Warehouses and small factories need pallets moved between floor, racks and production all day, and drivers are hard to find for the work. The buyer runs its own fleet and repairs it with its own fitters. It wants a compact autonomous reach truck that finds its way and its pallets by itself. A person on foot must be able to take it over and walk it out of trouble.

Pallets are 1,200 mm wide across the forks and 800 or 1,000 mm deep, with openings 100 mm high above 22 mm bottom boards. They stand on the floor or in racks, some under a mezzanine with 2,400 mm of headroom. Forks must interchange with the site's own, to ISO 2328 class 2. Charging stations touch two flat contacts on the truck's left side, 60 mm apart and centred 430 mm above the floor. Floors are smooth, dry and indoors, with short ramps. People share the aisles, so ISO 3691-4 applies.

The maker builds industrial trucks. It has cutting, forming, welding, machining and painting, and regular suppliers of castings, forgings, mouldings, extrusions, hydraulics, drives and electronics.

| Target or limit | Value |
|---|---|
| Rated load, 500 mm from the fork face | 2,000 kg |
| Lift, top of forks | 2,500 mm |
| Stacking height under the mezzanine | 1,000 mm |
| Supply | 24 V |
| Laden speed on the level | 1.5 m/s |
| Laden ramp | 5% |
| Running time on a charge | 6 h |
| Height, forks down | 2,400 mm at most |
| Width | 1,300 mm at most |
| Length with forks, ready to travel | 2,800 mm at most |
| Aisle for a 90° turn with a 1,000 mm deep pallet, 200 mm clearance included | 3,200 mm at most |
| Mass with battery | 2,600 kg at most |
| Yearly volume | 150 |

---

**Where the load sits**

The pallet is 1,200 mm wide and the truck may be 1,300. Legs that straddle such a pallet, each 128 mm wide, make a truck of at least 1,456 mm, so a fixed mast between straddling legs is out. A fixed mast ahead of the legs picks up any width. With my wheelbase and 800 mm forks it makes the truck 2,711 mm long, which fits. But it needs a 3,335 mm aisle, and that misses.

So the mast moves. It travels 560 mm along two legs that stand 880 mm apart. Drawn out, the fork face is 19 mm past the leg tips, and a wide pallet can be taken from the floor. Drawn in, the length is 2,151 mm.

The price is that a wide pallet rides above the legs. A guard hook on the right leg rises to 346 mm, so the forks must be at about 470 mm, plus clearance, before the mast comes in.

**Balance**

At full reach the rated load hangs 631 mm ahead of the load wheels: 2,000 × 0.631 = 1,262 kg m. I estimate that the truck holds back 1,900 kg m, or 1.5 times as much. That is why the bulkhead and battery floor are 50 mm plate, and why there are counterweights, a ballast slab under the battery and weights in the tail. About 375 kg then stays on the drive wheel, because the castors are sprung to only 30 kg each. With so little grip the truck only creeps while the mast is out.

Each load wheel then carries about 1,950 kg on a tyre rated at 2,000. A load some 30 mm off centre uses that margin up. At 100 mm one wheel carries 1,950 + 2,000 × 100 / 1,070 = 2,137 kg, so the load tyres must have a higher rating, which may take a wider wheel. On the 40 mm stub axle, those 21 kN act 28 mm out from the shoulder, which gives 93 MPa.

**A mast for 2,500 mm under 2,400**

A one-piece mast must reach past the carriage's upper rollers at full lift, at about 3,060 mm. An ordinary two-stage mast, which rises half as fast as its forks, stands at 2,603 mm when they are at 1,000, and hits the mezzanine. I therefore lift in two steps. A centre cylinder of 760 mm stroke raises the forks 1,520 mm through 2:1 chains while the mast stays down. Two side rams then raise the inner mast 935 mm. With the forks at 1,000 mm the highest point is still the mast, at 2,125 mm.

- **Centre cylinder, 60 mm bore:** 2,235 kg × 9.81 × 2 / 2,827 mm² is 155 bar, or 156 with the rod and crosshead. Lifting stops at 190.
- **Side rams, 32 mm rods:** 2,455 kg × 9.81 / 1,608 mm² is 150 bar.
- **Chains:** each carries 11 kN and breaks at 75.
- **Pump unit, 4.5 kW:** the forks rise at 145 mm/s in the first stage, which takes 3.2 kW at the load.

The rails are rolled I sections, nested in rolled channels. The channels run up to 1,645 mm so that the raised mast still has 599 mm between its rollers. From the rated load each roller then takes 19.6 × 655 / 599 / 2 = 10.7 kN.

**Reach**

The reach carriage runs on four 101 mm rollers, 590 mm apart. Load and mast together put about 23.5 kN on each front roller. Its contact pressure is 0.418 √(23,500 × 206,000 / (29 × 50.6)) = 760 MPa. Plain structural steel would yield under that, so the tracks are rolled mast channel in 25MnV5, listed with the structural steels. With the mast in, each leg bends by 7.7 kN m, or 61 MPa in the channel alone.

One 50/30 cylinder moves the carriage. It pulls 15 kN at 120 bar; holding the laden mast on a 5% slope takes 1.3.

Hoses and looms cross the reach on two hinged links of 480 mm. At full reach their ends are 910 mm apart out of a possible 960, so they never lock straight. From there the lift hose and the looms hang in loops up to the inner mast, and the looms run on over a pulley beside the chain sheaves.

**Drive and steering**

One driven, steered wheel stands in the middle of the tail, with a castor on each side. At 2% rolling resistance the laden truck needs 108 Nm at the wheel, against 160 rated. A 5% ramp needs about 380, against a peak of 470. The brake's 32 Nm through 24:1 stops the laden truck from 1.5 m/s in about 0.8 m on the level and 1.2 m down a 5% ramp, as long as the tyre grips, which is to be tested.

Turning the wheel on the spot takes about 1,500 × 9.81 × 0.7 × 0.1 / 4 = 260 Nm. The servo gives 2.39 × 200 = 478 Nm, some 400 after losses, and turns the wheel at 90° a second.

**Making 150 a year**

At this volume I avoid large tools. The chassis, legs, reach carriage and mast ties are mostly cut or bent plate and sawn sections, welded. Welding pulls the deck out of true, so its 295 mm bearing recess, threads and dowel holes are machined afterwards. Hood, lid and cowl are vacuum formed from ABS, which asks for sloped walls and generous radii. The tiller pivot is cast iron with 1.5° of draft, then milled and reamed. The scanner guard and the cowl's tongue are printed. Motors, gearbox, cylinders, chains, rollers, forks, battery and all electronics but one interface board are bought.

**Eyes, stops and a hand on the tiller**

A 3D lidar stands above the control box, on two arms over the hood. One safety scanner looks rearward and one looks between the forks. Contact edges run round the tail and along both legs. Two contactors, the brake, the valves' supply and the steering torque drop out together on a stop. The tiller steers by wire, and a gas spring lifts it upright when it is let go.

**Assembly and repair**

The chassis is welded, machined and painted first. Ballast, wheels, drive and power unit follow. The reach carriage rolls in from the leg tips. The inner mast enters from the front, about 1,450 mm up, and is lowered onto its rams. Covers, arms, control box and contact edges come last.

Hood and cowl come off together after two screws and the two leads to the dash. With its lid stood upright and pulled off, the battery lifts straight up between box and mast. For a look inside, the lid also folds right back, but only with the mast 50 mm out.

**Check against the brief**

- **Load and lift:** 2,000 kg to 2,500 mm, not met until the load tyres have a higher rating: a load on the centreline leaves them only 50 kg of their 2,000, by estimate, and one 100 mm off it overloads them. Tilt tests, and tests of those tyres with the load off centre, are still to be done.
- **Mezzanine:** met; the truck stands 2,125 mm high with the forks at 1,000, under 2,400.
- **Supply:** 24 V, met.
- **Speed:** met by calculation, at 2,700 rpm of the motor's 3,350.
- **Ramp:** peak torque suffices; how long the motor can hold it is to be tested. A 5% crest rises 18 mm at mid-wheelbase and the mast's feet hang at 25, which leaves 7 mm.
- **Six hours:** to be tested. 24 V × 210 Ah allows an average of 840 W. Laden travel takes 108 / 0.127 × 1.5 = 1,276 W at the wheel alone, so it can't go on for six hours without pauses. The buyer's duty is to be asked, and the battery must grow if that averages more.
- **Height:** 2,125 mm of 2,400, met.
- **Width:** 1,172 mm of 1,300 over the contact edges, met.
- **Length:** 2,151 mm, or about 2,270 with the tiller right down, of 2,800, met.
- **Aisle:** 1,855 + 828 + 200 = 2,883 mm of 3,200, met.
- **Mass:** I aimed at 2,200 kg. The pieces add up to about 2,315, 5% over my aim but within the limit of 2,600. To be weighed.
- **Forks:** the carriage is 407 mm high with class 2 lips, met for type 2B. Type 2A forks would hang 76 mm higher, too high for pallets on the floor. If the buyer has those, the carriage must come lower; that is to be asked.
- **Pallet openings:** forks 40 mm thick leave 60 of the 100 mm, met.
- **Finding its way and its pallets, and walking it out by hand:** lidar, cameras and tiller are drawn; how they work is to be tested.
- **Charging:** contacts at 400 and 460 mm, as asked. They lie 96 mm inside the contact edge, so the station must reach over the leg. Whether the buyer's can is open; if not, the contacts must move out.
- **ISO 3691-4:** not met until scanners watch the flanks; the rest is to be tested.

Weak spots remain. The side edges stand 18 mm proud of the legs but only 11 of the load wheels, they end 26 mm behind those wheels, and no safety scanner looks along the sides. A foot can get under a load wheel there, so a safety scanner must watch each flank, wheels included, and stop the truck short of anyone; the width limit leaves 64 mm a side for them, but the truck may have to slow down beside racks. The scanners' places and fields are still to be worked out. The model that follows has neither them nor the tyres and hoses that I ask for, and all three hold up its release. Forks of 1,070 mm would stand 270 mm out beyond an 800 mm deep pallet, and their tips could hit a leg or push the next pallet off its rack. So the forks are forged 800 mm long; how well they carry a 1,000 mm pallet is to be tested. The lift hose's hanging loop bends on only 46 mm, 3.3 diameters, so its life is to be tested. A burst would spray oil at up to 200 bar, and the other hoses have tight bends too, the tightest at the rams' tee. Each hose must be one that its maker allows to bend as it does under pressure, or its tight bends must be made wider. The mast hides part of the lidar's forward view; if the truck loses its way by that, the lidar must stand higher. Fitting an inner mast needs about 3.6 m of headroom in the buyer's workshop, which the buyer has yet to confirm.

design.py (build123d, millimetres) builds the pieces and their assembly, and ends with product, the parts list, where each made piece names the folder of its shop programs. Its other words: bodies: what moves as one, the first standing still; joins: how the copies of a body hold; joints: a tree, each at 0 in the pose drawn; stops: copies that meet at the end of a range; loops: pins that close a linkage; couples: gears, screws, belts and cables; rolls: how it runs on the floor; cables: drawn only; order: each copy with the way it comes from, and how far; show: about six seconds of the product at work; along: threaded on before the wire is fixed; carries: the load of its use; yearly: how many are made in a year; spec: the ratings, loads, sizes and flows of such a product; drives: what moves each axis; tools: tool points with their payload; unit: two parts of one bought reducer or screw. Part 1 of 6:

FILE: design.py
"""Compact autonomous reach truck: 2000 kg, 2500 mm lift, 24 V. x runs toward the forks from the steering axis."""
import functools
import math

from build123d import *


# Pairs are (from, to). Plates of a weldment are drawn about the truck's datum, the left one of a pair; round and bought pieces about their own.
# Chassis
wall_y = (455, 470)
body_foot, body_rear = 64, 126
bulkhead_x, bulkhead_top = (170, 220), 890
bulkhead_arch = [(45, 120), (60, 245, 20), (275, 245, 20), (290, body_foot)]  # ways for the hoses
bulkhead_notch, bulkhead_hole = (130, 800), ((330, 840), 40)  # ways for the battery cables and the looms
floor_z, front_wall_x, front_wall_top, front_bar = (255, 305), (555, 565), 840, 25
leg_z, leg_y, leg_end = (98, 238), 568, 1578
wall_top = [(663, leg_z[1]), (642, 516), (629, 547), (586, 868, 80), (340, 922, 1200), (163, 938), (body_rear, 262)]
vents = [((434, 783), (529, 766)), ((434, 738), (499, 728)), ((434, 699), (465, 694))]
vent_width, wall_bevel = 14, 8
gill = [(428, 658), (492, 641, 120), (544, 616), (539, 606), (488, 630, 120), (425, 647)]
loom_hole, loom_hole_d = (263, 591), 30
deck_z, deck_plan = (310, 350), [(170, 430), (-45, 420), (-165, 310)]
deck_notch, deck_hole = ((100, 170), (145, 220)), 236
deck_way_x, deck_way_y, hose_d, lead_d = (118, 150), (162.5, 182.5, 202.5), 14, 8  # where hoses, looms and leads pass the deck
shelf_z, shelf_plan = (160, 180), [(170, 285), (170, 446), (-68, 436), (-180, 324), (-180, 285)]
weight_x, weight_y, weight_top = (300, 520), (335, 455), 690  # counterweights
ballast_x, ballast_y, ballast_top = (225, 480), 330, 445
tail_plan = [(170, 235), (170, 430), (-45, 420), (-157, 317), (-157, 75), (-60, 168, 60), (85, 168, 10), (85, 235, 15)]  # weights between castor shelves and deck
skirt_t, skirt_bend, skirt_foot, skirt_top, skirt_seam = 8, 12, 75, 263, 220
skirt_plan = [(-188, skirt_seam), (-188, 337), (-74, 451), (body_rear - 0.4, 459.5)]
skirt_rise = [(-45, 299), (77, 346, 60), (112, 388), (140, 388)]
skirt_arch = [(-45, 128), (25, 137, 20), (85, skirt_foot)]
strip_x, strip_y = (-180, -160), (185, 245)  # behind the skirt's seams
bumper_t, bumper_rear, bumper_y, bumper_front, bumper_corner = 10, -276, 551, 240, 40
bumper_inside = [(bumper_front, 405), (160, 405), (130, 455), (-65, 455), (-160, 360)]
edge_width, edge_z, edge_lip = 35, (28, 64), 15
side_rail_x, side_rail_y, side_rail_z, side_rail_t = (245, 1335), (518, 558), (28, 88), 5  # set back under the leg, so that the rubber has 18 to give before the leg's side
side_edge_z, side_edge_nose, side_edge_lead = (31, 63), 16, (30, 8)  # the way of its lead: how far from either end, and across
side_rail_screw_pitch, side_rail_screw_y, rail_sleeve_d = 245, 536, 20

# Legs and load wheels
channel_y, channel_t = (440, 491), 19
shell_t, shell_bend, shell_end, leg_chamfer_x, leg_floor_end = 6, 8, 1400, 195, 1350
nose_t, nose_bevel, nose_tip = 75, 7, [(1490, leg_z[1]), (1576, 226, 10), (1581, 172)]
wheel_x, wheel_d, wheel_y, wheel_arch = 1469, 215, (495, 575), 113
tyre_band, band_grip, bearing_grip = 5, 0.09, 0.03  # press fits, on the diameter
hub_d, hub_dish, hub_well, hub_shoulder = 155, (140, 22), (112, 12), 70  # diameter and depth
axle_d, axle_flange, axle_shoulder, heel_half, heel_z = 40, (100, 14), 50, 64, 53
wheel_bearing, wheel_rings, wheel_race = (40, 80, 19.75), (18, 16), (32.3, 36.3)  # ISO 355 30208: overall, the widths of cone and cup, and the radii of the cup's raceway
wheel_play, axle_shim, axle_washer_t = 0.05, (17, 38, 1), 6  # the washer is bolted solid on the axle's end, over a shim that is peeled to leave this end play
cap_flange, cap_boss, cap_circle = (132, 4), (92, 70, 17), 112
leg_pad_x, leg_pad_z, leg_pad_h, leg_pad_t = (1283, 1338), (100, 188), 32, 5
stop_x, stop_screw = (1540, 1576), (1559, 204)
guard_x, guard_y, guard_back, guard_section, guard_radius = (724, 1534), -458, 1396, (25, 20, 2), 44
guard_screw_x, guard_tab = (800, 1300), 28
switch_at, switch_plug, switch_out = (765, 188), (92, 35), 575  # its plug: how long, how far it hangs, and its outside, which keeps behind the safety edge like the wheel
switch_flag, switch_gap, switch_target, switch_slot = 30, 4, (20, 6), 24
castor_at, castor_d, castor_trail, castor_holes = (10, 345), 125, 38, (58, 42)

# Drive and steering
drive_wheel_d, drive_wheel_w, wheel_bolt_circle = 254, 100, 90
slew_bore, slew_race, slew_d, slew_h, slew_recess = 160, 230, 295, 35, 3
slew_inner_circle, slew_outer_circle = 184, 270
gear_module, ring_teeth, pinion_teeth, gear_face, gear_backlash = 3, 90, 18, 25, 0.1
ring_bore, ring_pilot, ring_counterbore, home_mark, home_hole = 140, 5, (18, 11), (-85, 85), 12
helical_ratio, bevel_ratio, gearhead_ratio, layshaft_y = 4, 6, 40, 78
motor_flange, motor_d, motor_top, brake_d, brake_h, brake_circle = (205, 15), 160, 598, 150, 55, 132
steer_spacer_y, steer_plate_z, steer_plate_half = (205, 250), (420, 432), 62
steer_shaft, steer_key, gearhead_pilot, gearhead_top = 22, (6, 20), 68, 545
steer_encoder_angle, steer_encoder_body, steer_encoder_pilot, steer_encoder_circle = 130, (58, 45), (36, 10), 48  # a 58 mm clamping flange
measuring_shaft, measuring_face = (10, 4), 15  # the shaft: across, and its flat from the axis
steer_dowel, neck_dowel, dowel_grip, dowel_play = (10, 100), (8, 60), 0.03, 0.02
drive_axle_z = drive_wheel_d / 2
slew_z, deck_recess, steer_seat, steer_encoder_seat = deck_z[1] - slew_recess, slew_d + 0.1, gearhead_pilot + 0.04, steer_encoder_pilot[0] + 0.04
ring_z = slew_z + slew_h + 1
motor_z = ring_z + gear_face
pinion_y = gear_module * (ring_teeth + pinion_teeth) / 2
steer_encoder_at = (pinion_y * math.cos(math.radians(steer_encoder_angle)), pinion_y * math.sin(math.radians(steer_encoder_angle)))

# Power unit, battery and controllers
manifold_x, manifold_y, manifold_z = (20, 170), (-380, -230), (530, 590)
port_x, port_z, pressure_x, elbow_reach, elbow_tail = (58, 88, 118, 148), 562, 32, 40, 25  # M16 x 1.5 ports, ISO 9974
battery_x, battery_y, battery_z, battery_ear = (305, 515), 325, (459, 785), (410, 360)  # it hangs on its ears
heat_plate_y, heat_plate_z, heat_plate_t = (140, 434), (385, 795), 8
controller_size, controller_at = (120, 170, 60), {"traction": (215, 680), "pump": (355, 680), "steering": (215, 500), "converter": (355, 500)}
contactor_y, contactor_z, io_at, charge_at = (-120, -55), 590, (60, 490), (262, 430)
fuse_y, fuse_z = {"main": -100, "branch": 90}, 730  # under the battery lid
reach_encoder_at, mast_encoder_z, mast_eye_z, height_encoder_at = (410, 355), 185, 290, (185, 507)
wire_out, wire_nozzle, wire_eye = 35, 32, (40, 20, 4)  # the wire's height over an encoder's foot, and where it leaves

# Reach carriage and outer mast
reach_stroke, reach_pins, reach_z, reach_pin_d = 560, (200, 940), 85, 25
lug_y, lug_radius = (16, 31), 28
cheek_y, cheek_x, cheek_z = (417, 437), (285, 975), (60, 232)
cheek_hump = [(900, cheek_z[1]), (900, 297, 45), (765, 297, 35), (725, cheek_z[1], 40)]
cheek_key, cheek_key_step = ((765, 830), (297, 325)), (800, 425)
reach_roller_x, reach_roller_d, reach_roller_w, reach_stud = (335, 925), 101.2, 30, 50  # 23 kN on a front roller, 760 MPa on its track
post_y, post_wall, post_groove, post_mid = (370, 417), 20, 78, 814  # the outer mast's channels, nested with the rails
post_top, post_relief_z, post_roller_z = 1645, 1475, 1600  # they run on above their doublers, so that the raised mast keeps 600 between its rollers: 11 kN and 660 MPa on each
doubler_outline, doubler_t = [(762, 415), (835, 415), (835, 1036), (734, 1092), (734, 840), (762, 827)], 6
post_tie_x, post_tie_z = (590, 680), (700, 730)
clamp_lug_t, clamp_lug_top = 15, 800  # so high, the hanging loops are long enough for the rams' stroke
web_x, web_arch, web_top, base_z = (640, 660), (60, 150), 252, (120, 145)
base_front = [(765, 345), (765, 299, 15), (938, 299, 10), (938, 225, 10), (915, 210), (915, 55), (970, 55, 15)]
base_rib_y, base_rib_t, base_rib_foot, ram_rib_ends, ram_hose_y = 297, 20, 50, ((660, 70), (858, 105)), 230  # they take each ram's 12 kN to its post and to the cross web
scanner_at, scanner_shelf = (930, -107), ((870, 960), 50, 8)  # behind the forks' hooks, it looks between the forks into a pallet, and under a raised load
mast_stud, stud_length, stud_grip = 40, 20, 0.04
side_roller = 1.5  # out of a combined roller's face: a pair has 1 of side play between its tracks, for the weldments' widths
foot_stud = (30, 10, 7)  # its bevel takes a plug weld 8 deep from inside the rail, which is then ground flush

# The hinged carrier that takes hoses and looms over the reach, and their hanging loops to the inner mast
carrier_x, carrier_y, link_length, link_section, link_clamp_x = (262, 612), -172, 480, (30, 15), (210, 270)
knee_bight = (70, 22, 4)  # half its width, how far it runs past the knee, and its sag: the inner lane bends on 3.5 diameters or more
link_bush, link_shoulder = (10, 14, 20, 2.4, 6), 20  # bore, outside, flange and its thickness, length; ISO 7379
clamp_size, clamp_half, carrier_rows, clamp_row = (30, 50), 14, ((26, hose_d), (44, hose_d), (60, lead_d)), 16
web_way, web_hose_hole, web_lead_way = ((-208, -152), (160, 210)), 30, (-165, 100)
loop_y, loop_foot, bracket_x, loop_bracket = (95, 215, 335), 280, (725, 735), (125, 375)  # the lanes: to the inner mast, hanging, and rising

# Inner mast
mast_top, mast_foot, rail_x, rail_y = 2125, 25, (779, 894), (329, 395)
groove_w, groove_depth, groove_root, mast_roller_d, mast_roller_w = 78.4, 27.5, 3, 77.7, 25
foot_roller_z, rail_relief_z, rail_lead = 66, 190, (2, 12)
top_tie_z = (2083, 2113)
top_tie_plan = [(697, 420, 10), (773, 460, 10), (rail_x[1], 456, 25), (rail_x[1], rail_y[1]), (rail_x[0], rail_y[1]), (rail_x[0], 330), (748, 326, 15)]
top_tie_holes, top_tie_marks = ((729, 394), 38), (714, 144)
top_stop_x, top_stop_y, top_stop_t, top_stop_gap = (702, 799), (274, 326), 25, 3  # the fork carriage's overrun stops
tie_x, tie_z, tie_bolt_z, tie_crank = (750, 765), (1106, 1186), 1160, (310, 16, 45)  # where it is cranked, by what angle and on what radius
foot_z = (150, 170)
foot_plan = [(bracket_x[0], 365), (rail_x[0], 365), (rail_x[0], 265), (832, 235), (832, 62, 15), (890, 50, 15)]
anchor_z, anchor_plan = (1115, 1175), [(tie_x[1], 296), (910, 296, 22), (910, 240, 20), (862, 165, 15), (862, 63), (930, 52, 25)]  # 3.2 kN m bend it round the lift cylinder
lift_x, lift_barrel, lift_bore, lift_rod, lift_top, lift_stroke = 845, 70, 60, 40, 1243, 760  # the rated load needs 156 bar at rest, and some 177 to rise
ram_at, ram_barrel, ram_bore, ram_rod, ram_stroke = (885, 264), 50, 40, 32, 935
ram_flange, ram_foot, ram_port_z, ram_piston = (38, 15, 60), 55, 72, (90, 125)  # the flange: its screws from the middle, its thickness and its width
port_flat = 3  # milled on a barrel for its port's seal
crosshead_z, crosshead_d, crosshead_half, crosshead_flat, crosshead_seat = 1308, 64, 71, 27, 25
chain_y, chain_radius, chain_pitch, chain_depth, chain_width, chain_rivet = 90, 57, 19.05, 18, 24, (7.9, 27.4)  # ISO 4347 LH1234
sheave_bearing, sheave_w, sheave_rim = (35, 72, 27), 36, 108  # 3207; the tread is five pitches across, the groove 30 wide
pulley_y, pulley_journal, pulley_rim, loom_d, loom_y = (116, 156), 25, 118, 14, (-128, -144)
chain_links, anchor_pin, anchor_bolt, anchor_length = 17, 41.5, 16, 90  # links that lie over the sheave at any height
anchor_set = 23.5  # the carriage's anchors stand so high, to be drawn down only by as much as the chains wear

# Fork carriage: ISO 2328 class 2B, 407 high, with 16 lips whose flanks slope 20 degrees
carriage_x, carriage_z, carriage_y, carriage_waist = (960, 1000), (157, 564), 425, (378, 330)
carriage_window, lip_t, lip_h, lip_flank, removal_slot = (270, (257, 464)), 16, 13, 20, 110
notch_w, notch_pitch, notch_count = 16, 53, 7
roller_plate_y, roller_plate_x, roller_plate_z = (302, 327), (782, 802), (25, 530, 605)  # the step in its back meets the overrun stop
carriage_fixing = [(carriage_x[0], side * sum(roller_plate_y) / 2, 400) for side in (-1, 1)]  # they hold it while its edges are broken, and lie under the roller plates
carriage_roller_z = (60, 565)  # both pairs stay in the rails: 13 kN and 710 MPa on each roller
chain_lug_y, chain_lug_z = (68, 114), (207, 237)
fork_length, fork_w, fork_t, fork_top, fork_y = 800, 122, 40, 45, notch_pitch * (notch_count - 1)
fork_height, fork_taper, fork_tip_t, fork_tip_r, fork_heel = 592, 510, 12, 45, 20
hook_w, hook_h, hook_deep, hook_play = 100, 40, 35, (0.5, 1.5)  # behind the lips, and under the lower one
latch_x, latch_d, latch_thread, latch_lift = -49, 14, 24, 12
duct_x, duct_section, duct_z, duct_screw_x = (-35, 695), (20, 16, 1.5), 23, (100, 520)
tip_sensor_x, tip_screw_x, tip_screw_z = (696, 752), (708, 738), 38
rest_x, rest_y, rest_z, rest_t, rest_bend = (965, 1015), 490, (410, 950), 6, (25, 55)
rest_rail_z, rest_bar, rest_pitch, rest_bars = 653, (40, 8), 150, 6
rest_side_t, rest_side, rest_bolt_z = 8, [(950, 330), (1012, 330, 12), (1012, 653), (966, 653), (950, 564)], (352, 530)
fork_face = carriage_x[1] + fork_t
rail_mid = sum(rail_x) / 2
post_x = (post_mid - post_groove / 2 - post_wall, post_mid + post_groove / 2 + post_wall)

# Tiller
column_d, column_foot, column_circle, column_bore, column_well = 90, 730, 76, 41, (62, 830)
column_grip = 0.012  # on its bearings' outer rings
bracket_t, bracket_half, bracket_rear = 25, 50, -48
tiller_bearing, shaft_bore, shaft_flange, shaft_foot, shaft_circle = (25, 47, 12), 14, (60, 15), 808, 44  # 6005
collar_d, pivot_foot, swivel_stop_r, swivel_range = 125, 931, 52, 90
pivot_side = [(-64, pivot_foot), (79, pivot_foot), (76, 1047, 37), (8, 1047, 28), (-10, 1010, 5), (-30, 1010, 10), (-62, 975, 15)]
pivot_plan, pivot_draft = [(-64, 55, 45), (79, 55, 25)], 1.5
pivot_slot, pivot_floor, pivot_slot_rear, pivot_face = 27.8, 950, -36, (68, 51)  # its spot faces: across, and from the middle
pivot_cap_t, hinge_pin_length = 7, 120
pivot_cap_grip = 0.06  # on the hinge pin
tiller_hinge, tiller_angle, tiller_range = (38, 1008), 32, (5, 95)  # at its lowest it leaves fingers room over the lid
zone_radius, zone_window, zone_switch = 26, 14, (8, 22, 1.2)  # the brake switch in the arm's tail, and the windows that it meets at both ends
shaft_flat, sensor_rotor = 11, (34, 13)
tiller_pin_d, strut_pin_d, pin_grip, stop_lever, strut_way = 12, 8, 0.03, 30, (17, 972)
tiller_section, tiller_tail, tiller_length, tiller_bush = (50, 45, 4), 40, 255, (16, 22, 2.5, 6)
strut_along, strut_tube, head_screw_x = 165, 100, (205, 240)
head_rows = [(185, 36, -27, 27), (240, 66, -34, 37), (330, 66, -70, 50), (410, 60, -68, 50), (440, 48, -50, 44)]  # along, half width, low, high
key_x, key_at, key_slope = (258, 290, 322), (94, 20), 33
horn_x, horn_half = (352, 396), 20
grip_d, grip_path = 32, [(416, 50, 4), (414, 95, 0), (392, 163, -18), (330, 185, -26), (262, 156, -14), (250, 50, -2)]

# Arms and control box
arm_y, arm_pad_x, arm_screw_x, arm_screw_z = (495, 505), (214, 290), 230, (657, 780, 904)
arm_outline = [(-118, 1864, 10), (104, 1864, 10), (104, 1243, 80), (301, 1000, 80), (301, 640, 8), (198, 640, 8), (198, 965, 80), (3, 1207, 80), (3, 1428, 70), (-118, 1490, 45)]
arm_slots = [((-10, 1484), (27, 1449), (46, 1406)), ((37, 1487), (54, 1468), (66, 1445))]
arm_slot_w, arm_window = 18, ((-48, 34), (1552, 1818))
arm_top_slot, arm_top_slot_w, arm_spare_holes = ((-62, 54), 1843), 10, ((-57, 45), 1510)
arm_loom_hole, arm_pad_top, arm_loom_d = (48, 1590), 922, 16
loom_clips, clip_base = [(84, 1380), (84, 1290), (278, 920), (278, 800)], 3  # on the left arm
rib_line, rib_t, rib_h, rib_bend = [(254, 640), (254, 985), (63, 1225), (63, 1370)], 6, 26, 75
box_x, box_z, box_t, box_lip, end_t, door_t = (-100, 80), (1520, 1850), 3, 28, 4, 2
box_screw_x, box_screw_z, door_screw_y, door_screw_z = (-66, 52), (1545, 1812), 476, (1535, 1685, 1835)
button_x, button_z, panel_hole = -7, {"start": 1787, "reset": 1717, "socket": 1645, "stop": 1577}, 22.5  # 22 mm panel fittings
lamp_lead_y, lamp_lead_hole = 446, 22
roof_holes = {lamp_lead_hole: (lamp_lead_y, -lamp_lead_y), 10: (400, 368, 336, 304, 272, -267, -299)}
roof_line, roof_vent_y = -6, (-125, -105, -85, -65)
roof_pin_x, roof_tie_holes = -20, (-72, (-30, -65, -100))  # a pin hole beside each of the 10 mm holes, and holes for cable ties
door_blank_y, door_blank_z = 452, (1637, 1728)  # fixing points on the door, shut by screws
hinge_y, hinge_length, hinge_neck, leaf_t, door_opens = 277, 70, 14, 2, 180
door_notch = (60, 1817)  # the door swings under the camera
screen_y, screen_z, screen_frame = (-240, -100), (1609, 1797), ((-332, -14), (1596, 1812))
bridge_x, bridge_y, bridge_foot, bridge_top, bridge_t = (-88, 74), 156, 198, 1928, 3
bridge_bend, bridge_hole, bridge_hole_y, bridge_hole_z, bridge_lip = 14, 32, 120, 1878, (22, 40)  # the lip: all round, and behind the camera
lidar_x, lidar_plate_x, lidar_plate_y, lidar_base, lidar_gap, lidar_posts, lidar_notch = -3, (-96, 78), 100, (86, 6), 10, 36, (54, 10)
lidar_lead, camera_lead, lead_hole = (58, -14), (-65, 0), 16
antenna_at, antenna_size, antenna_stud = (10, -340), (50, 30), 12  # under the box's floor, clear of the upright tiller
camera_foot, camera_lean, camera_hood, camera_half = (-226, 1816), 25, 110, 57
beacon_at, lamp_x, lamp_y, lamp_z = (-58, -426), -10, (460, 490), 1920
computer_at, rail_at, board_at, board_size, board_thickness = (280, 1685), ((-205, 125), 1685), (-330, 1685), (140, 100), 2
scanner_z, scanner_size, scanner_guard = (116, 158, 200), 60, (84, 100)

# Covers, vacuum formed from ABS
hood_wall, lid_wall, cowl_wall = 3, 3.5, 3  # as drawn down from the sheet
hood_lean, hood_front, hood_top = 3.1, (124, 262), 956  # the joint with the side walls, and a point on it
hood_rim = 32  # tucked so far behind the skirt
hood_crease_y, hood_side_y, hood_edge = 333, 452, 14
hood_land, hood_land_up = (3, 20), (150, 635)  # a step out along the joint with the walls: how high and how wide, and its ends
hood_middle = [(-179, 170), (-179, 440, 1100), (-126, 727, 26), (56, 778, 30), (88, hood_top, 20), (230, hood_top), (230, 170)]
hood_flank = [(-60, 170), (-58, 440, 1100), (-38, 678, 26), (52, 756, 30), (98, 937, 20), (230, 937), (230, 170)]
hood_plan = [(-300, 432), (300, 457)]
recess_foot, recess_lean, recess_bevel, recess_root, recess_edge = (-157, 412), 7.6, 1.1, 20, 15
recess_outline = [(0, -8, 900), (140, 4, 40), (238, 400)]
facet_foot, facet_lean, facet_edge, facet_outline = 195, 1.5, 7, [(135, 0), (160, 150)]  # the raised field under the cowl: across, and up the recess
pocket_foot, pocket_lean, pocket_radius, pocket_edge, pocket_up = (62, 822), 27, 22, 8, (-38, 220)
pocket_y = [(-408, -196), (-122, 122), (196, 408)]  # the middle one lies under the cowl
hood_screw_at, hood_bracket_t, hood_washer = (149, 226), 4, (6.4, 18, 1.6)  # ISO 7093
hood_slot, hood_slot_lean, hood_lift = (70, -70, 40), 45, 130  # half width, rear end and radius of the column's way out, under the cowl
dash_y, dash_up, dash_buttons = (216, 390), (18, 122), {"stop": (350, 88), "key": (305, 44)}  # across, and up the pocket's floor
lid_slope, lid_rear, lid_y = 11, (170, 912), 447
lid_field = [(0, -40), (4, 36, 12), (170, 48, 700), (350, 22, 12), (354, -40)]  # along and above the rim
lid_shoulder = [(0, -40), (4, 42, 12), (190, 74, 700), (350, 38, 12), (354, -40)]
lid_step = (335, 385)
lid_trays = [(0, 112, 300, 185, 12), (-258, 92, 112, 165, 18), (258, 92, 112, 165, 18)]  # across, length, width, along, floor
lid_pivot, lid_bush_d, buffer_at = (439, 881), 16, (181, 380)
lid_bush_flats, lid_play, lid_slot = 12, 0.4, 25  # the lid's slots pass the bushes' flats only when it stands upright
cowl_side = [(-116, 700), (-202, 880, 60), (-156, 948, 85), (10, 948, 200), (210, 985), (210, 700)]
cowl_plan = [(-260, 130), (70, 148, 50), (190, 240), (260, 240)]
cowl_notch = [(-160, 719.5), (54, 779.5, 28), (86, 958, 22), (230, 958), (230, 700), (-160, 700)]
cowl_corner, cowl_notch_y, cowl_edge, cowl_root = (140, 722), 120, 10, 16
cowl_floor, cowl_dish, cowl_marks = 914, [(-260, 94), (40, 90, 60), (88, 35, 30)], [(6, 889), (-122, 801)]
cowl_slot, tongue_gap, cowl_web_t, cowl_web_x = 66, 1, 10, (-80, 20)  # hood and cowl come off as one, past the pivot; the tongue stays
column_top = cowl_floor - cowl_wall

# Features that many pieces share
X, Y, Z = Vector(1, 0, 0), Vector(0, 1, 0), Vector(0, 0, 1)
CUT, KEEP = Mode.SUBTRACT, Mode.INTERSECT
SIDES = (-1, 1)
PITCH = {3: 0.5, 4: 0.7, 5: 0.8, 6: 1, 8: 1.25, 10: 1.5, 12: 1.75, 16: 2, 20: 2.5}
TAP_DRILL = {3: 2.5, 4: 3.3, 5: 4.2, 6: 5, 8: 6.8, 10: 8.5, 12: 10.2, 16: 14, 20: 17.5}
CLEAR = {3: 3.4, 4: 4.5, 5: 5.5, 6: 6.6, 8: 9, 10: 11, 12: 13.5, 16: 17.5, 20: 22}
CLINCH = {4: (5.4, 7.9, 2), 6: (8.7, 11, 4)}  # self-clinching nuts: hole, across, high
SUNK_HEAD = 2.24  # ISO 10642: head across, in diameters


def side_view(y):
    """Sketch x along the truck and y up; extrudes toward the right side."""
    return Plane.XZ.offset(-y)


def end_view(x):
    """Sketch x across the truck and y up; extrudes toward the forks."""
    return Plane.YZ.offset(x)


def plan_view(z):
    return Plane.XY.offset(z)


def mirrored(corners):
    """A plan outline from its left half."""
    return [*corners, *((x, -y, *r) for x, y, *r in corners[::-1] if y)]


def both_ways(corners):
    """An end view's outline from its left half."""
    return [*corners, *((-y, z, *r) for y, z, *r in corners[::-1] if y)]


def rounded_path(corners, closed=True):
    """Lines through corners (x, y), rounded where a corner is (x, y, radius)."""
    points, marks = [Vector(*c[:2]) for c in corners], []
    for k, corner in enumerate(corners):
        here, radius = points[k], corner[2] if len(corner) > 2 else 0
        if radius > 0:
            back, on = (points[k - 1] - here).normalized(), (points[(k + 1) % len(points)] - here).normalized()
            half = math.radians(back.get_angle(on)) / 2
            crown = here + (back + on).normalized() * radius * (1 / math.sin(half) - 1)
            marks.append((here + back * radius / math.tan(half), crown, here + on * radius / math.tan(half)))
        else:
            marks.append((here,))
    edges = []
    for k, mark in enumerate(marks):
        if len(mark) == 3:
            edges.append(Edge.make_three_point_arc(*mark))
        following = marks[(k + 1) % len(marks)][0]
        if (closed or k + 1 < len(marks)) and (following - mark[-1]).length > 1e-6:
            edges.append(Edge.make_line(mark[-1], following))
    return Wire(edges)


def shifted(corners, by, closed=True):
    """The same corners and radii, moved to the left of the way they run."""
    out, count = [], len(corners)
    for k, (x, y, *radius) in enumerate(corners):
        here = Vector(x, y)
        into = (here - Vector(*corners[k - 1][:2])).normalized() if closed or k else None
        on = (Vector(*corners[(k + 1) % count][:2]) - here).normalized() if closed or k + 1 < count else into
        into = on if into is None else into
        moved = here + Z.cross(into + on) * (by / (1 + into.dot(on)))
        out.append((moved.X, moved.Y, *(r - math.copysign(1, into.cross(on).Z) * by for r in radius)))
    return out


def eased(corners):
    """A turned section, with a chamfer wherever a corner is (radius, height, size)."""
    out = []
    for k, (r, z, *size) in enumerate(corners):
        here, neighbours = Vector(r, z), (corners[k - 1], corners[(k + 1) % len(corners)])
        ends = [here + (Vector(*other[:2]) - here).normalized() * size[0] for other in neighbours] if size else [here]
        out += [(round(p.X, 3), round(p.Y, 3)) for p in ends]
    return out


def ring_section(bore, outside, foot, top, chamfer=0.5):
    return eased([(bore / 2, foot, chamfer), (outside / 2, foot, chamfer), (outside / 2, top, chamfer), (bore / 2, top, chamfer)])


def counter_clockwise(corners):
    return corners if sum(a[0] * b[1] - b[0] * a[1] for a, b in zip(corners, [*corners[1:], corners[0]])) > 0 else corners[::-1]


class Outline(BaseSketchObject):
    """A face inside corners (x, y) or (x, y, radius), drawn in by inset."""

    def __init__(self, corners, inset=0, mode=Mode.ADD):
        corners = counter_clockwise(list(corners))
        super().__init__(Face(rounded_path(shifted(corners, inset) if inset else corners)), mode=mode)


class Strip(Outline):
    """The section of bent sheet: one face runs through the corners, the metal lies to its left, and each bend has that inner radius, or its corner's own."""

    def __init__(self, corners, thick, radius, mode=Mode.ADD):
        points = [Vector(*corner[:2]) for corner in corners]
        turns = [(b - a).cross(c - b).Z for a, b, c in zip(points, points[1:], points[2:])]
        face = [corners[0], *((x, y, (own[0] if own else radius) + thick * (turn > 0)) for (x, y, *own), turn in zip(corners[1:], turns)), corners[-1]]
        super().__init__([*face, *shifted(face, thick, closed=False)[::-1]], mode=mode)


class Band(Outline):
    """The face of a flat bar that is bent along a centre line."""

    def __init__(self, line, thick, mode=Mode.ADD):
        super().__init__([*shifted(line, -thick / 2, closed=False), *shifted(line, thick / 2, closed=False)[::-1]], mode=mode)


class Span(Outline):
    """A rectangle by its edges."""

    def __init__(self, xs, ys, radius=0, mode=Mode.ADD):
        super().__init__([(xs[0], ys[0], radius), (xs[1], ys[0], radius), (xs[1], ys[1], radius), (xs[0], ys[1], radius)], mode=mode)


class Block(BasePartObject):
    """A box by its faces, with the edges along one axis rounded."""

    def __init__(self, xs, ys, zs, radius=0, about=Axis.Z, mode=Mode.ADD):
        solid = Solid.make_box(*(abs(b - a) for a, b in (xs, ys, zs)), Plane((min(xs), min(ys), min(zs))))
        super().__init__(solid.fillet(radius, solid.edges().filter_by(about)) if radius else solid, mode=mode)


class Turned(BasePartObject):
    """Corners (radius, height) revolved about a way, at each of the points."""

    def __init__(self, corners, points=((0, 0, 0),), way=Z, mode=Mode.ADD):
        solid = Solid.revolve(Plane.XZ * Face(rounded_path(counter_clockwise(list(corners)))), 360, Axis.Z)
        super().__init__(Compound([solid.moved(Plane(point, z_dir=way).location) for point in points]), mode=mode)


class Rods(Turned):
    def __init__(self, points, way, d, length, mode=Mode.ADD):
        super().__init__([(0, 0), (d / 2, 0), (d / 2, length), (0, length)], points, way, mode)


class Holes(Rods):
    """Plain holes; through holes that are tapped stand at the thread's diameter."""

    def __init__(self, points, way, d, depth):
        super().__init__(points, way, d, depth, CUT)


class Tapped(Turned):
    """Blind metric threads, with the tap drill's hole and point below them."""

    def __init__(self, points, way, m, depth):
        core, floor = TAP_DRILL[m] / 2, depth + 3 * PITCH[m]
        super().__init__([(0, 0), (m / 2, 0), (m / 2, depth), (core, depth), (core, floor), (0, floor + core / math.tan(math.radians(59)))], points, way, CUT)


class Countersunk(Turned):
    def __init__(self, points, way, m, depth):
        head, hole = round(SUNK_HEAD * m, 1) / 2, CLEAR[m] / 2
        super().__init__([(0, 0), (head, 0), (hole, head - hole), (hole, depth), (0, depth)], points, way, CUT)


def around(count, diameter, z, first=0, centre=(0, 0)):
    """Points of a bolt circle about an upright axis."""
    return [(centre[0] + diameter / 2 * math.cos(a), centre[1] + diameter / 2 * math.sin(a), z) for k in range(count) for a in [math.radians(first + 360 * k / count)]]


def facing(point, way, across=None):
    """The place that stands a piece's z axis along that way."""
    return Plane(point, x_dir=across, z_dir=way).location


# Frames of the slanted pieces
def leaning(foot, lean):
    """A plane through a point (x, z) that faces the rear and leans forward; sketch x runs to the right side, y up the slope."""
    return Plane((foot[0], 0, foot[1]), x_dir=-Y, z_dir=(-math.cos(math.radians(lean)), 0, math.sin(math.radians(lean))))


def pitched(origin, angle):
    """A frame at (x, z) whose x axis points that many degrees above the way to the forks, z on its upper side."""
    along = Vector(math.cos(math.radians(angle)), 0, math.sin(math.radians(angle)))
    return Plane((origin[0], 0, origin[1]), x_dir=along, z_dir=along.cross(Y) * math.copysign(1, along.X))


hood_plane, cowl_plane = leaning(hood_front, hood_lean), leaning(cowl_corner, hood_lean)
dash_plane, camera_plane = leaning(pocket_foot, pocket_lean), leaning(camera_foot, camera_lean)
lid_plane, tiller_plane = pitched(lid_rear, -lid_slope), pitched(tiller_hinge, 180 - tiller_angle)
tiller_low, tiller_high = (pitched(tiller_hinge, 180 - angle) for angle in tiller_range)
stop_pin = tiller_high.origin - tiller_high.x_dir * stop_lever + tiller_high.x_dir.cross(Y) * (tiller_section[1] + tiller_pin_d) / 2  # the arm's tail meets it when upright
ledge_plane = tiller_low.offset(-tiller_section[1] / 2)  # the arm lies on it when right down
strut_top = tiller_plane.from_local_coords((strut_along, 0, 0))
strut_plane = Plane(stop_pin, x_dir=strut_top - stop_pin, z_dir=Y)
cowl_flank = (Vector(*cowl_plan[1][:2]) - Vector(*cowl_plan[0])).normalized()
cowl_sides = {side: Plane((cowl_plan[0][0], side * cowl_plan[0][1], 0), x_dir=(cowl_flank.X, side * cowl_flank.Y, 0), z_dir=(side * cowl_flank.Y, -cowl_flank.X, 0)) for side in SIDES}
cowl_holes = [((x - cowl_plan[0][0]) / cowl_flank.X, z) for x, z in cowl_marks]
link_angle = math.degrees(math.acos((carrier_x[1] - carrier_x[0]) / 2 / link_length))
link_z = [floor_z[0] - link_bush[3] - link_section[1], floor_z[0] - 2 * (link_bush[3] + link_section[1])]
carrier_knee = Vector(sum(carrier_x) / 2, carrier_y + link_length * math.sin(math.radians(link_angle)))
links = [Pos(carrier_x[0], carrier_y, link_z[0]) * Rot(0, 0, link_angle), Pos(carrier_knee + Z * link_z[1]) * Rot(0, 0, -link_angle)]
link_clamps = [link * Pos(x, 0, 0) * Rot(180, 0, 0) for link in links for x in link_clamp_x]
carrier_clamp_h, hose_clamp_h, loop_z = carrier_rows[-1][0] + 10, 2 * clamp_row, (clamp_lug_top - clamp_size[0] / 2, loop_bracket[1] - 30)


def grid(xs, ys, zs):
    return [(x, y, z) for x in xs for y in ys for z in zs]


def either(value, about=0):
    return (about - value, about + value)


def moved(points, by):
    return [tuple(Vector(p) + by) for p in points]


def wheel_circle(count, diameter, x, y, z, first=90):
    """Points of a bolt circle about an axle."""
    return [(u, y, v) for u, v, _ in around(count, diameter, 0, first, (x, z))]


wheel_z, box_y, arm_out = wheel_d / 2, arm_y[0], arm_y[1]
heat_face, switch_face = bulkhead_x[0] - heat_plate_t, channel_y[1] - channel_t + 1
door_x, box_back, bridge_roof = box_x[0] - door_t, box_x[1] - box_t, bridge_top + bridge_t
fork_inside, hub_face, lidar_z = fork_y - fork_w / 2, wheel_y[1] - hub_dish[1], bridge_roof + lidar_gap + lidar_base[1]
hinge_holes = [y + dy for y in either(hinge_y) for dy in either(18)]
board_holes = grid([0], either(board_size[0] / 2 - 5, board_at[0]), either(board_size[1] / 2 - 5, board_at[1]))
board_x = box_x[1] - 12

# Screws: standard, the points that their heads bear on, and the way their shanks point; "in" and "out" are toward and away from the truck's middle.
screws = {
    "Counterweight bolt": ("ISO4762 M16x80", grid(either(60, battery_ear[0]), either(sum(weight_y) / 2), [floor_z[0]]), Z),
    "Ballast bolt": ("ISO4762 M16x80", grid((ballast_x[0] + 60, ballast_x[1] - 30), either(ballast_y - 25), [floor_z[0]]), Z),
    "Battery screw": ("ISO4762 M10x30", grid([battery_ear[0]], either(battery_ear[1]), [weight_top + 10]), -Z),
    "Castor screw": ("ISO4017 M8x20", grid(either(castor_holes[0], castor_at[0]), [y + dy for y in either(castor_at[1]) for dy in either(castor_holes[1])], [shelf_z[0] - 5]), Z),
    "Skirt screw": ("ISO10642 M10x25", grid([skirt_plan[0][0]], either(200), (105, 200)), X),
    "Bumper screw": ("ISO4762 M8x25", grid([sum(strip_x) / 2], (-230, -200, 200, 230), [body_foot - bumper_t]) + grid([sum(bulkhead_x) / 2], either(430), [body_foot - bumper_t]), Z),
    "Side rail screw": ("ISO7380 M6x25", grid([sum(side_rail_x) / 2 + side_rail_screw_pitch * k for k in range(-2, 3)], either(side_rail_screw_y), [side_rail_z[1] - side_rail_t]), Z),
    "Axle end bolt": ("ISO4017 M16x30", grid([wheel_x], either(hub_face + wheel_play + axle_washer_t), [wheel_z]), "in"),
    "Hub cap screw": ("ISO7380 M6x12", [p for y in either(hub_face + cap_flange[1]) for p in wheel_circle(3, cap_circle, wheel_x, y, wheel_z)], "in"),
    "Reach stop screw": ("ISO10642 M10x110", grid([stop_screw[0]], either(channel_y[1] + nose_t), [stop_screw[1]]), "in"),
    "Target screw": ("ISO10642 M4x16", [(switch_at[0], switch_gap - switch_face, switch_at[1])], Y),
    "Guard screw": ("ISO7380 M6x16", grid(guard_screw_x, [guard_y], [leg_z[1] + guard_section[2]]), -Z),
    "Slewing screw": ("ISO4762 M10x45", around(8, slew_outer_circle, slew_z + slew_h - 11, 22.5), -Z),
    "Ring gear screw": ("ISO4762 M10x70", around(8, slew_inner_circle, motor_z - ring_counterbore[1], 22.5), -Z),
    "Motor bolt": ("ISO4762 M10x35", around(4, slew_inner_circle, motor_z + motor_flange[1], 45), -Z),
    "Drive wheel bolt": ("ISO4017 M12x30", wheel_circle(5, wheel_bolt_circle, 0, -8, drive_axle_z), Y),
    "Brake screw": ("ISO4762 M6x65", around(3, brake_circle, motor_top + brake_h), -Z),
    "Encoder screw": ("ISO4762 M3x20", around(2, 46, motor_top + brake_h + 16), -Z),
    "Steering plate bolt": ("ISO4762 M10x100", grid((-40, 0, 40), [sum(steer_spacer_y) / 2], [steer_plate_z[1]]), -Z),
    "Steering encoder screw": ("ISO4762 M4x20", around(3, steer_encoder_circle, steer_plate_z[0], steer_encoder_angle, steer_encoder_at), Z),
    "Gearhead screw": ("ISO4762 M6x20", grid(either(48), either(30, pinion_y), [steer_plate_z[1] + 12]), -Z),
    "Pinion screw": ("ISO10642 M8x25", [(0, pinion_y, ring_z - 6.5)], Z),
    "Servo screw": ("ISO4762 M5x20", grid(either(32), either(32, pinion_y), [gearhead_top + 10]), -Z),
    "Power unit bolt": ("ISO4762 M10x70", grid([bulkhead_x[1]], either(45, sum(manifold_y) / 2), [sum(manifold_z) / 2]), -X),
    "Heat plate screw": ("ISO4762 M8x20", grid([heat_face], (heat_plate_y[0] + 15, heat_plate_y[1] - 15), (heat_plate_z[0] + 14, heat_plate_z[1] - 14)), X),
    "Controller screw": ("ISO4762 M5x12", [(heat_face - 5, y + 50 * k, z + 77 * k) for y, z in controller_at.values() for k in SIDES], X),
    "Switchgear screw": ("ISO4762 M6x16", [(bulkhead_x[0] - 4, y, z + 48 * k) for y, z in (*((y, contactor_z) for y in contactor_y), io_at) for k in SIDES], X),
    "Fuse screw": ("ISO4762 M6x16", grid([bulkhead_x[1] + 4], fuse_y.values(), either(48, fuse_z)), -X),
    "Charge plate screw": ("ISO4762 M6x25", grid([charge_at[0]], [wall_y[1] + 15], either(65, charge_at[1])), -Y),
    "Reach encoder screw": ("ISO4762 M5x16", grid([reach_encoder_at[0]], either(40, reach_encoder_at[1]), [floor_z[0] - 5]), Z),
    "Mast encoder screw": ("ISO4762 M5x16", grid([web_x[1] + 5], either(40), [mast_encoder_z]), -X),
    "Height encoder screw": ("ISO4762 M5x16", grid([carriage_x[0] - 5], either(40, height_encoder_at[0]), [height_encoder_at[1]]), X),
    "Carrier clamp screw": ("ISO4762 M8x80", [tuple((place * Pos(0, 0, carrier_clamp_h)).position) for place in link_clamps], Z),
    "Tie clamp screw": ("ISO7380 M8x45", grid([post_tie_x[1] + hose_clamp_h], either(loop_y[1]), [loop_z[0]]), -X),
    "Bracket clamp screw": ("ISO7380 M8x45", grid([bracket_x[0] - hose_clamp_h], either(loop_y[0]), [loop_z[1]]), X),
    "Top stop screw": ("ISO10642 M10x40", grid([top_stop_x[0] + 14], [y + dy for y in either(sum(top_stop_y) / 2) for dy in either(12)], [top_tie_z[0] - top_stop_t]), Z),
    "Ram foot screw": ("ISO4762 M8x30", grid(either(ram_flange[0], ram_at[0]), either(ram_at[1]), [base_z[1] + ram_flange[1]]), -Z),
    "Ram rod screw": ("ISO4762 M12x80", grid([ram_at[0]], either(ram_at[1]), [anchor_z[1]]), -Z),
    "Anchor plate bolt": ("ISO4017 M12x40", grid([tie_x[0]], (-42, 0, 42), [tie_bolt_z]), X),
    "Lift flange screw": ("ISO4762 M8x30", grid([lift_x], either(48), [anchor_z[1] + 15]), -Z),
    "Pulley screw": ("ISO10642 M8x25", [(lift_x, -pulley_y[1] - 7, crosshead_z)], Y),
    "Backrest bolt": ("ISO4017 M12x35", grid([sum(carriage_x) / 2], either(carriage_y + rest_side_t), rest_bolt_z), "in"),
    "Duct screw": ("ISO4762 M4x10", grid([fork_face + x for x in duct_screw_x], either(fork_inside - duct_section[2]), [duct_z]), "out"),
    "Tip sensor screw": ("ISO4762 M4x30", grid([fork_face + x for x in tip_screw_x], either(fork_inside - duct_section[0]), [tip_screw_z]), "out"),
    "Fork scanner screw": ("ISO4762 M5x12", grid([scanner_at[0]], either(42, scanner_at[1]), [base_z[1] - 5]), Z),
    "Pallet camera screw": ("ISO4762 M5x16", grid([sum(carriage_x) / 2], either(42), [carriage_window[1][0] + 5]), -Z),
    "Column bracket bolt": ("ISO4762 M10x70", grid([bulkhead_x[1]], either(30), [column_foot - bracket_t / 2]), -X),
    "Column screw": ("ISO4762 M6x40", around(4, column_circle, column_foot - bracket_t, 45), Z),
    "Angle sensor screw": ("ISO4762 M3x25", around(2, 55, column_well[1] - 18), Z),
    "Collar screw": ("ISO10642 M5x30", around(3, column_circle, pivot_foot - 1, 60), -Z),
    "Pivot screw": ("ISO4762 M6x30", around(4, shaft_circle, pivot_floor, 45), -Z),
    "Tiller head screw": ("ISO4762 M6x12", [tuple(tiller_plane.from_local_coords((x, 0, 26))) for x in head_screw_x], -tiller_plane.z_dir),
    "Hood bracket screw": ("ISO4762 M6x16", grid([bulkhead_x[0] - hood_bracket_t], [y + dy for y in either(hood_screw_at[1]) for dy in either(12)], [bulkhead_top - 22]), X),
    "Hood screw": ("ISO7380 M6x16", grid([hood_screw_at[0]], either(hood_screw_at[1]), [hood_top + hood_washer[2]]), -Z),
    "Right cowl screw": ("ISO7380 M5x12", [tuple(cowl_sides[-1].from_local_coords(hole)) for hole in cowl_holes], -cowl_sides[-1].z_dir),
    "Left cowl screw": ("ISO7380 M5x12", [tuple(cowl_sides[1].from_local_coords(hole)) for hole in cowl_holes], cowl_sides[1].z_dir),
    "Lid pivot screw": ("ISO7380 M8x30", grid([lid_pivot[0]], either(wall_y[1]), [lid_pivot[1]]), "in"),
    "Scanner screw": ("ISO4762 M5x25", grid([strip_x[0]], either(20), [scanner_z[2] - 14]), -X),
    "Arm screw": ("ISO10642 M10x50", grid([arm_screw_x], either(arm_out), arm_screw_z), "in"),
    "Loom clip screw": ("ISO10642 M4x12", [(x, arm_out + clip_base, z) for x, z in loom_clips], -Y),
    "Box screw": ("ISO10642 M6x20", grid(box_screw_x, either(arm_out), box_screw_z), "in"),
    "Door corner screw": ("ISO7380 M4x8", grid([door_x], either(door_screw_y), door_screw_z[::2]) + [(door_x, 0, door_screw_z[0])], X),
    "Door side screw": ("ISO7380 M4x8", grid([door_x], either(door_screw_y), [door_screw_z[1]]), X),
    "Door blanking screw": ("ISO7380 M4x6", grid([door_x], either(door_blank_y), door_blank_z), X),
    "Filler screw": ("ISO7380 M4x8", grid([door_x], either(door_notch[0] - 20), [door_screw_z[2]]), X),
    "Door leaf screw": ("ISO7380 M4x6", grid([door_x - leaf_t], hinge_holes, [box_z[0] + box_lip + 8]), X),
    "Box leaf screw": ("ISO7380 M4x8", grid([box_x[0] + 20], hinge_holes, [box_z[0] - leaf_t]), Z),
    "Screen screw": ("ISO7380 M4x8", grid([door_x - 3], (screen_frame[0][0] + 12, screen_frame[0][1] - 12), (screen_frame[1][0] + 12, screen_frame[1][1] - 12)), X),
    "Bridge screw": ("ISO7380 M4x8", grid(either(31, sum(bridge_x) / 2), either(bridge_foot - 14), [box_z[1] + bridge_t]), -Z),
    "Lidar plate screw": ("ISO7380 M4x8", grid([sum(bridge_x) / 2 + 68 * k for k in (-1, 0, 1)], either(lidar_plate_y - 14), [bridge_roof]), -Z),
    "Lidar base screw": ("ISO7380 M4x25", grid(either(lidar_posts, lidar_x), either(lidar_posts), [lidar_z]), -Z),
    "Lidar screw": ("ISO4762 M3x10", grid(either(24, lidar_x), either(18), [lidar_z - lidar_base[1]]), Z),
    "Camera screw": ("ISO7380 M4x8", [tuple(camera_plane.from_local_coords((y, 35, 0))) for y in either(22)], -camera_plane.z_dir),
    "Beacon screw": ("ISO7380 M4x16", around(3, 66, box_z[1] + 8, 90, beacon_at), -Z),
    "Lamp bracket screw": ("ISO7380 M4x8", grid(either(10, lamp_x), either(lamp_y[0] + 9), [box_z[1] + 3]), -Z),
    "Lamp screw": ("ISO4762 M6x12", grid([lamp_x], either(lamp_y[1] - 3), [lamp_z]), "out"),
    "Computer screw": ("ISO4762 M3x6", grid([box_back - 3], either(125, computer_at[0]), either(60, computer_at[1])), X),
    "Mounting rail screw": ("ISO4762 M3x4", grid([box_back - 1], (rail_at[0][0] + 8, rail_at[0][1] - 8), [rail_at[1]]), X),
    "Board screw": ("ISO4762 M3x6", moved(board_holes, X * (board_x - board_thickness)), X),
}

# Screws into sheet have clinch nuts: the piece that holds them, and how far behind the head its far face lies
clinched = {
    "Tiller head screw": ("Tiller arm", 26 - tiller_section[1] / 2 + tiller_section[2]),
    "Hood screw": ("Hood bracket", hood_washer[2] + hood_wall + hood_bracket_t),
    "Box screw": ("box end", arm_out - box_y + end_t),
    "Door side screw": ("box end", door_t + end_t),
    "Door corner screw": ("Box shell", door_t + box_t),
    "Filler screw": ("Box shell", door_t + box_t),
    "Box leaf screw": ("Box shell", leaf_t + box_t),
    "Bridge screw": ("Box shell", bridge_t + box_t),
    "Beacon screw": ("Box shell", 8 + box_t),
    "Lamp bracket screw": ("Box shell", 3 + box_t),
    "Door leaf screw": ("Box door", leaf_t + door_t),
    "Door blanking screw": ("Box door", door_t),
    "Screen screw": ("Box door", 3 + door_t),
    "Lidar plate screw": ("Lidar bridge", 2 * bridge_t),
    "Lidar base screw": ("Lidar bridge", lidar_z - bridge_top + bridge_t),
}


def size_of(name):
    """A screw's thread and length."""
    return tuple(map(int, screws[name][0].split(" M")[1].split("x")))


def spots(name, side=0):
    """Where those screws stand: all of them, or those of one side."""
    return [p for p in screws[name][1] if p[1] * side >= 0]


def way_of(name, point):
    way = screws[name][2]
    return Y * (math.copysign(1, point[1]) * (1 if way == "out" else -1)) if isinstance(way, str) else way


def onto(name, side=0, **place):
    """The same spots, carried along to a face: onto("Hood screw", z=950)."""
    return [(place.get("x", x), place.get("y", y), place.get("z", z)) for x, y, z in spots(name, side)]


# Chassis: one weldment of flame- and laser-cut plate
def other_hand(left):
    with BuildPart() as right:
        add(left.mirror(Plane.XZ))
    return right.part


def make_wall_blank(side):
    with BuildPart() as wall:
        with BuildSketch(side_view(max(side * y for y in wall_y))):
            Outline([(body_rear, body_foot), (bulkhead_x[1], body_foot), (bulkhead_x[1], leg_z[1]), *wall_top])
            for start, end in vents:
                SlotCenterPoint((Vector(start) + Vector(end)) / 2, end, vent_width, mode=CUT)
            Outline(gill, mode=CUT)
            with Locations(loom_hole, *[charge_at] * (side > 0)):
                Circle(loom_hole_d / 2, mode=CUT)
        extrude(amount=wall_y[1] - wall_y[0])
    return wall.part


def make_side_wall(side):
    foot, head = (Vector(x, side * wall_y[1], z) for x, z in (wall_top[-1], wall_top[-2]))
    with BuildPart() as wall:
        add(make_wall_blank(side))
        with BuildSketch(Plane(foot, x_dir=Y, z_dir=head - foot)):  # a bevel along the hood's joint
            Outline([(0, 0), (0, -wall_bevel), (-side * wall_bevel, 0)])
        extrude(amount=(head - foot).length + wall_bevel, mode=CUT)
        Turned([(0, 0), (wall_bevel, 0), (0, wall_bevel)], [foot], -side * Y, CUT)
        Holes(onto("Arm screw", side, y=side * wall_y[1]), -side * Y, 10, wall_y[1] - wall_y[0])
        Holes(spots("Lid pivot screw", side), -side * Y, CLEAR[8], wall_y[1] - wall_y[0])
        if side > 0:  # for the charging contacts
            Holes(onto("Charge plate screw", y=wall_y[1]), -Y, 6, wall_y[1] - wall_y[0])
    return wall.part


def make_right_wall():
    return make_side_wall(-1)


def make_left_wall():
    return make_side_wall(1)


def make_bulkhead():
    rear, front = bulkhead_x
    with BuildPart() as plate:
        with BuildSketch(end_view(rear)):
            Outline(both_ways([*bulkhead_arch, (wall_y[0], body_foot), (wall_y[0], bulkhead_top), (bulkhead_notch[0], bulkhead_top, 10), (*bulkhead_notch, 20)]))
        extrude(amount=front - rear)
        Holes([(front, *bulkhead_hole[0])], -X, bulkhead_hole[1], front - rear)
        Holes(spots("Power unit bolt") + spots("Column bracket bolt"), -X, CLEAR[10], front - rear)
        Tapped(onto("Heat plate screw", x=rear), X, 8, 15)
        Tapped(onto("Switchgear screw", x=rear) + onto("Hood bracket screw", x=rear), X, 6, 14)
        Tapped(onto("Fuse screw", x=front), -X, 6, 14)
        Tapped(onto("Bumper screw", z=body_foot)[-2:], Z, 8, 18)
        Tapped(grid([buffer_at[0]], either(buffer_at[1]), [bulkhead_top]), -Z, 6, 14)
    return plate.part


def make_battery_floor():
    with BuildPart() as plate:
        with BuildSketch(plan_view(floor_z[0])):
            Span((bulkhead_x[1], front_wall_x[0]), either(wall_y[0]))
        extrude(amount=floor_z[1] - floor_z[0])
        Holes(spots("Counterweight bolt") + spots("Ballast bolt"), Z, CLEAR[16], floor_z[1] - floor_z[0])
        Tapped(onto("Reach encoder screw", z=floor_z[0]), Z, 5, 13)
        Tapped([(carrier_x[0], carrier_y, floor_z[0])], Z, 8, 16)
    return plate.part


def make_front_wall():
    with BuildPart() as plate:
        with BuildSketch(end_view(front_wall_x[0])):
            Span(either(wall_y[0]), (floor_z[0], front_wall_top))
        extrude(amount=front_wall_x[1] - front_wall_x[0])
    return plate.part


def make_front_bar():
    """Stiffens the front wall's top edge."""
    with BuildPart() as bar:
        Block((front_wall_x[0] - front_bar, front_wall_x[0]), either(wall_y[0]), (front_wall_top - front_bar, front_wall_top))
    return bar.part


deck_tie_holes = grid(either(110), either(270), [deck_z[1]])  # for cable ties
steer_dowels = grid(either(20), [sum(steer_spacer_y) / 2], [steer_plate_z[1]])  # they set the steering gears' centres
lead_ways = [(sum(deck_way_x) / 2, (a + b) / 2) for a, b in zip(deck_way_y, deck_way_y[1:])]


def make_deck_blank():
    with BuildPart() as deck:
        with BuildSketch(plan_view(deck_z[0])):
            Outline(mirrored([(deck_notch[0][1], deck_notch[1][0]), (deck_notch[0][0], deck_notch[1][0], 20), (deck_notch[0][0], deck_notch[1][1], 20), (deck_notch[0][1], deck_notch[1][1]), *deck_plan]))
            Circle(deck_hole / 2, mode=CUT)
        extrude(amount=deck_z[1] - deck_z[0])
    return deck.part


def make_deck():
    """Carries the slewing bearing in a recess; that, the threads and the dowel holes are machined in the welded chassis."""
    with BuildPart() as deck:
        add(make_deck_blank())
        Holes(deck_tie_holes, -Z, CLEAR[6], deck_z[1] - deck_z[0])
        Holes([(0, 0, deck_z[1])], -Z, deck_recess, slew_recess)
        Holes(onto("Slewing screw", z=deck_z[1]) + onto("Steering plate bolt", z=deck_z[1]), -Z, 10, deck_z[1] - deck_z[0])
        Holes(steer_dowels, -Z, steer_dowel[0] - dowel_grip, steer_plate_z[1] - deck_z[0])
    return deck.part


def make_deck_grommet():
    """Split; it grips the hoses and looms in a notch of the deck."""
    (rear, front), (inner, outer) = deck_notch
    with BuildPart() as grommet:
        for low, high, lip in ((deck_z[0] - 3, deck_z[0], 1.5), (*deck_z, 0), (deck_z[1], deck_z[1] + 4, 4)):
            with BuildSketch(plan_view(low)):
                Outline([(front, inner - lip), (front, outer + lip), (rear - lip, outer + lip, 20 + lip), (rear - lip, inner - lip, 20 + lip)])
            extrude(amount=high - low)
        Holes(grid(deck_way_x, deck_way_y, [deck_z[0] - 3]), Z, hose_d, 50)
        Holes([(*way, deck_z[0] - 3) for way in lead_ways], Z, lead_d, 50)
    return grommet.part


def make_castor_shelf():
    with BuildPart() as shelf:
        with BuildSketch(plan_view(shelf_z[0])):
            Outline(shelf_plan)
        extrude(amount=shelf_z[1] - shelf_z[0])
        Holes(onto("Castor screw", 1, z=shelf_z[0]), Z, 8, shelf_z[1] - shelf_z[0])
    return shelf.part


def make_cylinder_lug():
    with BuildPart() as lug:
        with BuildSketch(side_view(lug_y[1])):
            Outline([(-lug_radius, base_z[0] - reach_z), (-lug_radius, -lug_radius, lug_radius), (lug_radius, -lug_radius, lug_radius), (lug_radius, base_z[0] - reach_z)])
            Circle(reach_pin_d / 2, mode=CUT)
        extrude(amount=lug_y[1] - lug_y[0])
    return lug.part


def make_counterweight():
    with BuildPart() as slab:
        with BuildSketch(side_view(weight_y[1])):
            Span(weight_x, (floor_z[1], weight_top), 10)
        extrude(amount=weight_y[1] - weight_y[0])
        Tapped(onto("Counterweight bolt", 1, z=floor_z[1]), Z, 16, 35)
        Tapped(onto("Battery screw", 1, z=weight_top), -Z, 10, 24)
    return slab.part


def make_ballast_slab():
    with BuildPart() as slab:
        with BuildSketch(plan_view(floor_z[1])):
            Span(ballast_x, either(ballast_y), 15)
        extrude(amount=ballast_top - floor_z[1])
        Tapped(onto("Ballast bolt", z=floor_z[1]), Z, 16, 35)
        Tapped([(sum(ballast_x) / 2, 0, ballast_top)], -Z, 16, 35)  # for a lifting eye
    return slab.part


def make_tail_weight():
    with BuildPart() as slab:
        with BuildSketch(plan_view(shelf_z[1])):
            Outline(tail_plan)
        extrude(amount=deck_z[0] - shelf_z[1])
    return slab.part
